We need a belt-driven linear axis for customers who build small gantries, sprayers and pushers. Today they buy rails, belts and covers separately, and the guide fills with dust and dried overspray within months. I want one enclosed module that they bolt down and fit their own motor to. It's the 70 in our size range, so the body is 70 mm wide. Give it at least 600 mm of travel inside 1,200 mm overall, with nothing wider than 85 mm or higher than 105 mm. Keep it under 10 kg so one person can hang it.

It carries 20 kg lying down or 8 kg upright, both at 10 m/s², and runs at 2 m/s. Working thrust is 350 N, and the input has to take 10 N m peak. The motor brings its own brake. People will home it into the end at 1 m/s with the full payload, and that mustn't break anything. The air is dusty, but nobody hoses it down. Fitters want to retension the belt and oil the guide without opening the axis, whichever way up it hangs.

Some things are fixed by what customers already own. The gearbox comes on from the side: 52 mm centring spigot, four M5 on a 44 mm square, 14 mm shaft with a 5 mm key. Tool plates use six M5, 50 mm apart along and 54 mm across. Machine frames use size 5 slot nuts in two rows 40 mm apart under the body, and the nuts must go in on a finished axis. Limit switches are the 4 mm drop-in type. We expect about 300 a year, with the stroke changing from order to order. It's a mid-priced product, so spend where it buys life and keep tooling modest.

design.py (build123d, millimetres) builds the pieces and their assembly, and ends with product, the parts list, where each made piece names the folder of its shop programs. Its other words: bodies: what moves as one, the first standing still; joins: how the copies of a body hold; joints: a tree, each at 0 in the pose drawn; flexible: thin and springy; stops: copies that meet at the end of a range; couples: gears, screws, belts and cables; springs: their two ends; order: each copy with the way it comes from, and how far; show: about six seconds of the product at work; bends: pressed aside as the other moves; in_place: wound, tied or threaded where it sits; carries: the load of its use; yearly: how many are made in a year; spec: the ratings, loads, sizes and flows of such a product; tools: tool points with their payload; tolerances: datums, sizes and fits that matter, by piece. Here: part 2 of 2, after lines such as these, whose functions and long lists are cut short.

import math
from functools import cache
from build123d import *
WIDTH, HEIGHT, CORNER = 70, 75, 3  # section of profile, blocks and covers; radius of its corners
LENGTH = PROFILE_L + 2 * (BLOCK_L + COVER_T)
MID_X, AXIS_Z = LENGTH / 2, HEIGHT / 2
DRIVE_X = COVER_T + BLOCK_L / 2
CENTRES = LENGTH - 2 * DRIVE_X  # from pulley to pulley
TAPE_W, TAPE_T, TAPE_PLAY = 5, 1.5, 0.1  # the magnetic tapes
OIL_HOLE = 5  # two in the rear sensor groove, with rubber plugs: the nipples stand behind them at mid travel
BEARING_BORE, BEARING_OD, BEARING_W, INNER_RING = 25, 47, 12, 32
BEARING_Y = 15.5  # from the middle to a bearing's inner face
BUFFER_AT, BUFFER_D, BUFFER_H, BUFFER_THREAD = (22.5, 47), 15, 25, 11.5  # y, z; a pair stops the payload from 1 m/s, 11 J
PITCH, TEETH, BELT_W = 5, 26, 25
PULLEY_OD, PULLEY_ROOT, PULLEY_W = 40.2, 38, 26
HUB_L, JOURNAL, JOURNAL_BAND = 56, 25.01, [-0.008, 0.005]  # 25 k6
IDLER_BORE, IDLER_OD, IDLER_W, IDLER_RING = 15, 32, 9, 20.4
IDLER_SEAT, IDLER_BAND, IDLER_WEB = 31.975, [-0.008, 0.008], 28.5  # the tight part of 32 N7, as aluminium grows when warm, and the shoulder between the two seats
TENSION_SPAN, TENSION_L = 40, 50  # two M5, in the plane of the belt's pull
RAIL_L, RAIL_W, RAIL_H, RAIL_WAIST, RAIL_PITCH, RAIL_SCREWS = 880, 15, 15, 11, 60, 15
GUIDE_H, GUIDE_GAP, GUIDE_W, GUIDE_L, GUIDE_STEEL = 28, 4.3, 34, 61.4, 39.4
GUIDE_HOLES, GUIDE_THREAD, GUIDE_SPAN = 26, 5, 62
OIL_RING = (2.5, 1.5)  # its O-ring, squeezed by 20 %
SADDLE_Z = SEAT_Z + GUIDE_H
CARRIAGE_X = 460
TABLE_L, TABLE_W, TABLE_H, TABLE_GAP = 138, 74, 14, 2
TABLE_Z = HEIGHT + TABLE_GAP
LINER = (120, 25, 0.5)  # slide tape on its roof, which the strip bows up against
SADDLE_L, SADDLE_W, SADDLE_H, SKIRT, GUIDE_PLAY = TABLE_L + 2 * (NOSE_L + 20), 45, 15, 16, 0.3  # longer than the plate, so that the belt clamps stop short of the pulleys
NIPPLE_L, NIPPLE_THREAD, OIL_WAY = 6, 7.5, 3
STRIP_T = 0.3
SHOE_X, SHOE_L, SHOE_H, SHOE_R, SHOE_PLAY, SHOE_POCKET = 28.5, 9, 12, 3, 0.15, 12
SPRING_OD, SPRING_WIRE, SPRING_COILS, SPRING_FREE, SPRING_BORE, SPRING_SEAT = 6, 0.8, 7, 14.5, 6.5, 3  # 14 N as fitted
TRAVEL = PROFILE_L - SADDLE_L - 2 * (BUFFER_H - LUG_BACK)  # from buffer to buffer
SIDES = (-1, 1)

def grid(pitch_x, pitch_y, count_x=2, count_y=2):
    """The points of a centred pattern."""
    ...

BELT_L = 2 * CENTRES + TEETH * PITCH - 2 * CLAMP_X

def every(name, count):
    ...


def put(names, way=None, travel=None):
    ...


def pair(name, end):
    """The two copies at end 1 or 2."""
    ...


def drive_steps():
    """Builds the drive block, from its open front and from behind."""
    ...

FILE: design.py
def idler_steps():
    sides = ((1, REAR), (2, FRONT))
    steps = [put(["Idler pulley-1"]), *[put([f"Idler bearing inner ring-{n}", f"Idler bearing outer ring-{n}"], way, 15) for n, way in sides],
             put(["Idler axle-1"], FRONT, 45), *[put([f"Idler disc-{n}"], way, 15) for n, way in sides]]
    return [{"group": "idler set", "steps": steps}, put(["@idler set"], [1, 0, 0], 65)]


def block_steps(end, block, out, inside=()):
    """Puts the pulley block of end 1 or 2 on; out is the way along x in which that end points."""
    steps = [put([block]), *inside, *[put([f"Buffer stud-{n}", f"Buffer-{n}"], [-out, 0, 0], 15) for n in (2 * end - 1, 2 * end)]]
    return [{"group": f"block {end}", "steps": steps}, put(pair("Spring pin", end), [out, 0, 0], 15),
            put([f"@block {end}"], [out, 0, 0], BUFFER_H + 5), put(pair("Block screw", end), [out, 0, 0], 90)]


def nose_steps(end, out):
    steps = [put([f"End piece-{end}"]), put([f"Shoe spring-{end}"], DOWN, 15), put([f"Strip shoe-{end}"], DOWN, 15)]
    return [{"group": f"end piece {end}", "steps": steps}, put([f"@end piece {end}"], UP, 30), put(pair("End piece screw", end), [out, 0, 0], 25)]


def thread(male, size, pitch, start, end):
    return {"male": male, "d": size, "pitch": pitch, "from": start, "to": end}


UP, DOWN, FRONT, REAR = [0, 0, 1], [0, 0, -1], [0, -1, 0], [0, 1, 0]
ENDS = ((1, -1), (2, 1))
BLOCKS = ((1, "Drive block-1"), (2, "Idler block-1"))
RAIL_SET = f"profile rail and carriage 15, standard, {RAIL_L} long, 11.4 kN"
BUFFER = f"polyurethane buffer 90 Shore A with stud, {BUFFER_D} x {BUFFER_H}, M4 x 10"
ANODISED = {"material": "aluminium 6061-T6", "finish": "aluminium"}
BLACK_ACETAL = {"material": "acetal (POM)", "finish": "black plastic"}
WHITE_ACETAL = {"material": "acetal (POM)", "finish": "white plastic"}
BLACK_STEEL = {"material": "steel C45", "finish": "blackened steel"}
STAINLESS = {"material": "stainless steel 304", "finish": "stainless steel"}
HARD_STAINLESS = {"material": "stainless spring steel 301", "finish": "stainless steel"}
STROKE = [MID_X - TRAVEL / 2 - CARRIAGE_X, MID_X + TRAVEL / 2 - CARRIAGE_X]
FEED = TEETH * PITCH / 360  # mm of travel for a degree of the pulley
PAYLOAD, THRUST, TORQUE = 20, 350, 10  # kg, working thrust in N, and peak torque at the hub in N m
CLAMP_PULL, IDLER_PULL = 970, 1500  # N: the belt's preload and the peak torque, on one clamp and on the idler

# The axis is sold bare: motor, gearbox, switches and their cables are the customer's, so it has no drive, supply or cable.
product = {
    "name": "Enclosed timing-belt linear axis, size 70",
    "yearly": 300,
    "pieces": {
        "Body profile": {"folder": "body_profile", "material": "aluminium 6063-T6", "finish": "aluminium"},
        "Drive block": {"folder": "drive_block", **ANODISED},
        "Idler block": {"folder": "idler_block", **ANODISED},
        "End cover": {"folder": "end_cover", **ANODISED},
        "Idler cover": {"folder": "idler_cover", **ANODISED},
        "Pulley": {"folder": "pulley", **ANODISED},
        "Drive hub": {"folder": "drive_hub", **BLACK_STEEL},
        "Idler pulley": {"folder": "idler_pulley", **ANODISED},
        "Idler axle": {"folder": "idler_axle", **BLACK_STEEL},
        "Idler disc": {"folder": "idler_disc", **WHITE_ACETAL},
        "Pulley flange": {"folder": "pulley_flange", **ANODISED},
        "Bore cap": {"folder": "bore_cap", **BLACK_ACETAL},
        "Carriage body": {"folder": "carriage_body", **ANODISED},
        "Carriage plate": {"folder": "carriage_plate", **ANODISED},
        "End piece": {"folder": "end_piece", **BLACK_ACETAL},
        "Strip ramp": {"folder": "strip_ramp", **WHITE_ACETAL},
        "Strip shoe": {"folder": "strip_shoe", **WHITE_ACETAL},
        "Shoe spring": {"folder": "shoe_spring", **STAINLESS},
        "Toothed plate": {"folder": "toothed_plate", **ANODISED},
        "Pressure plate": {"folder": "pressure_plate", **STAINLESS},
        "Cover strip": {"folder": "cover_strip", **HARD_STAINLESS, "flexible": True},
        "Strip clamp": {"folder": "strip_clamp", **STAINLESS},
        "Guide rail": {"bought": RAIL_SET, "material": "bearing steel", "finish": "ground steel", "grams": 1276},
        "Guide block": {"bought": RAIL_SET, "material": "bearing steel", "finish": "ground steel", "grams": 180,
                        "threads": [thread(False, 4, 0.7, [x, y, GUIDE_H], [x, y, GUIDE_H - GUIDE_THREAD]) for x, y in grid(GUIDE_HOLES, GUIDE_HOLES)]},
        "Belt": {"bought": f"timing belt AT5, {BELT_W} wide, open, {BELT_L:.0f} long, polyurethane with steel cords", "material": "polyurethane rubber",
                 "finish": "black rubber", "grams": 165, "flexible": True},
        "Bearing inner ring": {"bought": "BEARING 6005", "finish": "ground steel"},
        "Bearing outer ring": {"bought": "BEARING 6005", "finish": "black rubber"},
        "Idler bearing inner ring": {"bought": "BEARING 6002", "finish": "ground steel"},
        "Idler bearing outer ring": {"bought": "BEARING 6002", "finish": "ground steel"},  # 2RS, with C3 clearance for its tight seat
        "Cap seal": {"bought": "ORING 44x1.5", "finish": "black rubber"},
        "Oil seal": {"bought": f"ORING {OIL_RING[0]}x{OIL_RING[1]}", "material": "rubber NBR", "finish": "black rubber"},
        "Rail cap": {"bought": "screw cap C4 for profile rail 15", "material": "acetal (POM)", "finish": "black plastic", "grams": 0.07},
        "Oil plug": {"bought": f"NBR blanking plug for a {OIL_HOLE} mm hole", "material": "rubber NBR", "finish": "black rubber", "grams": 0.2},
        "Slide tape": {"bought": f"self-adhesive nylon slide tape {LINER[1]} x {LINER[2]}", "material": "nylon", "finish": "white plastic", "grams": 1.7},
        "Circlip": {"bought": "bore circlip DIN 472 47 x 1.75, groove 49.5 x 1.85", "material": "spring steel", "finish": "blackened spring steel", "grams": 6.5},
        "Spring pin": {"bought": "slotted spring pin ISO 8752 4 x 16, heavy duty, 11.24 kN", "material": "spring steel", "finish": "oiled spring steel", "grams": 0.9},
        "Buffer stud": {"bought": BUFFER, "material": "zinc steel", "finish": "zinc steel", "grams": 2.5, "threads": [thread(True, 4, 0.7, [0, 0, 0], [0, 0, 10])]},
        "Buffer": {"bought": BUFFER, "material": "polyurethane rubber", "finish": "black rubber", "grams": 5},
        "Magnetic tape": {"bought": f"self-adhesive magnetic tape {TAPE_W} x {TAPE_T}", "material": "rubber", "finish": "black rubber", "grams": 25},  # ferrite in rubber
        "Switch magnet": {"bought": "MAGNET 6x3"},
        "Oil nipple": {"bought": "funnel oil nipple M5, flush", "material": "steel", "finish": "zinc steel", "grams": 0.8,
                       "threads": [thread(True, 5, 0.8, [0, 0, 0], [0, 0, -NIPPLE_L])]},
        "Plate screw": {"bought": "ISO10642 M4x12", "finish": "blackened steel"},
        "Ramp screw": {"bought": "ISO7380 M3x10", "finish": "blackened steel"},
        **{name: {"bought": f"ISO4762 {size}", "finish": "blackened steel"} for name, size in {
            "Rail screw": "M4x16", "Block screw": "M5x80", "Cover screw": "M6x90", "Guide screw": "M4x12", "Tension screw": f"M5x{TENSION_L}",
            "Clamp screw": "M4x18", "End piece screw": "M4x16", "Strip screw": "M6x10"}.items()},
    },
    "bodies": {
        "frame": ["Body profile-1"],
        "drive pulley": ["Pulley-1", "Drive hub-1", *every("Pulley flange", 2), *every("Bearing inner ring", 2)],
        "idler pulley": ["Idler pulley-1", *every("Idler bearing outer ring", 2)],
        # each strip shoe floats on its spring, by 1.7 at most
        "carriage": ["Carriage body-1", "Carriage plate-1", "Slide tape-1", "Switch magnet-1", *every("Guide screw", 8),
                     *[c for name in ("Guide block", "Oil seal", "Oil nipple", "Toothed plate", "Pressure plate",
                                      "Strip ramp", "End piece", "Strip shoe", "Shoe spring") for c in every(name, 2)],
                     *[c for name in ("Clamp screw", "Ramp screw", "Plate screw", "End piece screw") for c in every(name, 4)]],
    },
    "joins": [
        *[[tape, "Body profile-1", "glue"] for tape in every("Magnetic tape", 2)],
        *[[cap, "Guide rail-1", "press"] for cap in every("Rail cap", RAIL_SCREWS)],
        *[[pin, other, "press"] for end, block in BLOCKS for pin in pair("Spring pin", end) for other in ("Body profile-1", block)],
        *[[ring, "Drive hub-1", "press"] for ring in ("Pulley-1", *every("Bearing inner ring", 2))],
        *[[ring, "Idler pulley-1", "press"] for ring in every("Idler bearing outer ring", 2)],
        *[[clip, "Drive block-1", "snap"] for clip in every("Circlip", 2)],
        *[["Cap seal-1", other, "press"] for other in ("Bore cap-1", "Drive block-1")],
        *[[plug, "Body profile-1", "snap"] for plug in every("Oil plug", 2)],
        ["Switch magnet-1", "Carriage body-1", "glue"], ["Slide tape-1", "Carriage plate-1", "glue"],
        *[[screw, "Idler axle-1", "glue"] for screw in every("Tension screw", 2)],
        *[[screw, "Carriage body-1", "glue"] for screw in every("Clamp screw", 4)],  # 0.8 N m
        *[[screw, "Carriage body-1", "glue"] for screw in every("Plate screw", 4)],  # 2.5 N m
        *[[screw, "Carriage plate-1", "glue"] for screw in every("End piece screw", 4)],  # 0.4 N m
        *[[screw, "Carriage body-1", "glue"] for screw in every("Ramp screw", 4)],  # 0.2 N m
        *[[stud, block, "glue"] for end, block in BLOCKS for stud in pair("Buffer stud", end)],
        *[[nipple, "Carriage body-1", "glue"] for nipple in every("Oil nipple", 2)],
    ],
    "joints": [
        {"name": "travel", "type": "slide", "on": "frame", "moves": "carriage", "at": [CARRIAGE_X, 0, SADDLE_Z], "axis": [1, 0, 0], "range": STROKE},
        {"name": "drive", "type": "hinge", "on": "frame", "moves": "drive pulley", "at": [DRIVE_X, 0, AXIS_Z], "axis": [0, 1, 0], "range": [end / FEED for end in STROKE]},
        {"name": "idler", "type": "hinge", "on": "frame", "moves": "idler pulley", "at": [DRIVE_X + CENTRES, 0, AXIS_Z], "axis": [0, 1, 0]},
    ],
    "stops": [{"joint": "travel", "at": STROKE[0], "between": ["Carriage body-1", "Buffer-1"]},
              {"joint": "travel", "at": STROKE[1], "between": ["Carriage body-1", "Buffer-3"]}],
    # The belt is open: the two clamps and the carriage body close its loop, and its straight upper run pulls the carriage
    "couples": [{"follows": "travel", "drive": "drive", "ratio": FEED, "between": ["Toothed plate-1", "Pulley-1"], "belt": "Belt-1"},
                {"follows": "idler", "drive": "drive", "between": ["Idler pulley-1", "Pulley-1"], "belt": "Belt-1"}],
    "bends": [
        # The strip's hump travels with the carriage, and only ramps, slide tape and shoes touch it
        *[["Cover strip-1", c] for c in ("Carriage body-1", *every("Strip ramp", 2), *every("Ramp screw", 4), *every("End piece", 2), *every("Strip shoe", 2))],
        *[["Belt-1", c] for c in ("Carriage body-1", *every("Guide screw", 8), *every("Clamp screw", 4))]],
    "springs": [{"copy": f"Shoe spring-{end}", **{key: ["carriage", [CARRIAGE_X + out * (TABLE_L / 2 + SHOE_X), 0, z]] for key, z in (
        ("from", HEIGHT + STRIP_T + SPRING_SEAT), ("to", TABLE_Z + SHOE_POCKET))}} for end, out in ENDS],
    "order": [
        put(["Body profile-1"]),
        put(every("Magnetic tape", 2), UP, 10),
        put(["Guide rail-1"], UP, 55),
        put(every("Rail screw", RAIL_SCREWS), UP, 60),
        put(every("Rail cap", RAIL_SCREWS), UP, 40),
        {"group": "carriage", "steps": [
            put(["Carriage body-1"]),
            *[step for end in (1, 2) for step in (
                {"group": f"guide {end}", "steps": [put([f"Guide block-{end}"]), put([f"Oil seal-{end}"], UP, 5)]}, put([f"@guide {end}"], DOWN, 20))],
            put(every("Guide screw", 8), UP, 35),  # snug here; a key reaches them through the profile's opening, and tightens them on the rail
            put(["Switch magnet-1"], FRONT, 20),
            put(every("Oil nipple", 2), REAR, 20)]},
        put(["@carriage"], [-1, 0, 0], CARRIAGE_X + SADDLE_L / 2),
        put(every("Toothed plate", 2), UP, 40),
        *block_steps(1, "Drive block-1", -1, drive_steps()),
        *block_steps(2, "Idler block-1", 1),
        *idler_steps(),
        # With the idler pushed in, the slack belt goes round both pulleys, and its ends are laid into the toothed plates from above
        {"put": ["Belt-1"], "in_place": "threaded"},
        put(every("Pressure plate", 2), UP, 30),
        put(every("Clamp screw", 4), UP, 40),
        *[step for (end, out), cover in zip(ENDS, ("End cover-1", "Idler cover-1"))
          for step in (put([cover], [out, 0, 0], 10), put(pair("Cover screw", end), [out, 0, 0], 95))],
        put(every("Tension screw", 2), [1, 0, 0], 55),  # they tension the belt and set its track, now and in service, from outside
        put(every("Strip ramp", 2), UP, 15),
        put(every("Ramp screw", 4), UP, 25),
        put(["Cover strip-1"], UP, 20),
        {"group": "plate", "steps": [put(["Carriage plate-1"]), put(["Slide tape-1"], DOWN, 10)]},
        put(["@plate"], UP, 10),
        put(every("Plate screw", 4), UP, 20),
        *[step for end, out in ENDS for step in nose_steps(end, out)],
        put(every("Strip clamp", 2), UP, 10),
        put(every("Strip screw", 8), UP, 20),
        put(every("Oil plug", 2), REAR, 15),
    ],
    "show": [{"move": {"drive": 380 / FEED}, "seconds": 1.6}, {"move": {"drive": -230 / FEED}, "seconds": 2.4}, {"move": {"drive": 0}, "seconds": 1.4}],
    # The bearing rings that turn under the belt's pull
    "tolerances": {"Idler pulley": {"features": [{"at": [0, IDLER_SEAT / 2, s * (PULLEY_W - IDLER_W) / 2], "size": IDLER_BAND} for s in SIDES]},
                   "Drive hub": {"features": [{"at": [0, JOURNAL / 2, s * (BEARING_Y + BEARING_W / 2)], "size": JOURNAL_BAND} for s in SIDES]}},
    "tools": [{"on": "Carriage plate-1", "at": [CARRIAGE_X, 0, TABLE_Z + TABLE_H], "payload_kg": PAYLOAD}],
    "carries": [{"on": ["Carriage plate-1"], "newtons": 10 * PAYLOAD}],
    "spec": {"grams": 8400,
             "size": [LENGTH + 12, TABLE_W, TABLE_Z + TABLE_H],  # over the heads of the cover screws
             # the motor is the customer's, on the keyed hub
             "work": [{"drive": "drive", "by": "motor", "out": "travel", "travel": TRAVEL, "newtons": THRUST, "rated": 1000 * TORQUE}],
             "loads": [{"joint": "drive", "newton_metres": TORQUE}, {"on": "Carriage plate-1", "newtons": THRUST, "way": [1, 0, 0]},
                       {"on": "Toothed plate-1", "newtons": CLAMP_PULL, "way": [-1, 0, 0]}, {"on": "Idler axle-1", "newtons": IDLER_PULL, "way": [-1, 0, 0]}]},
}
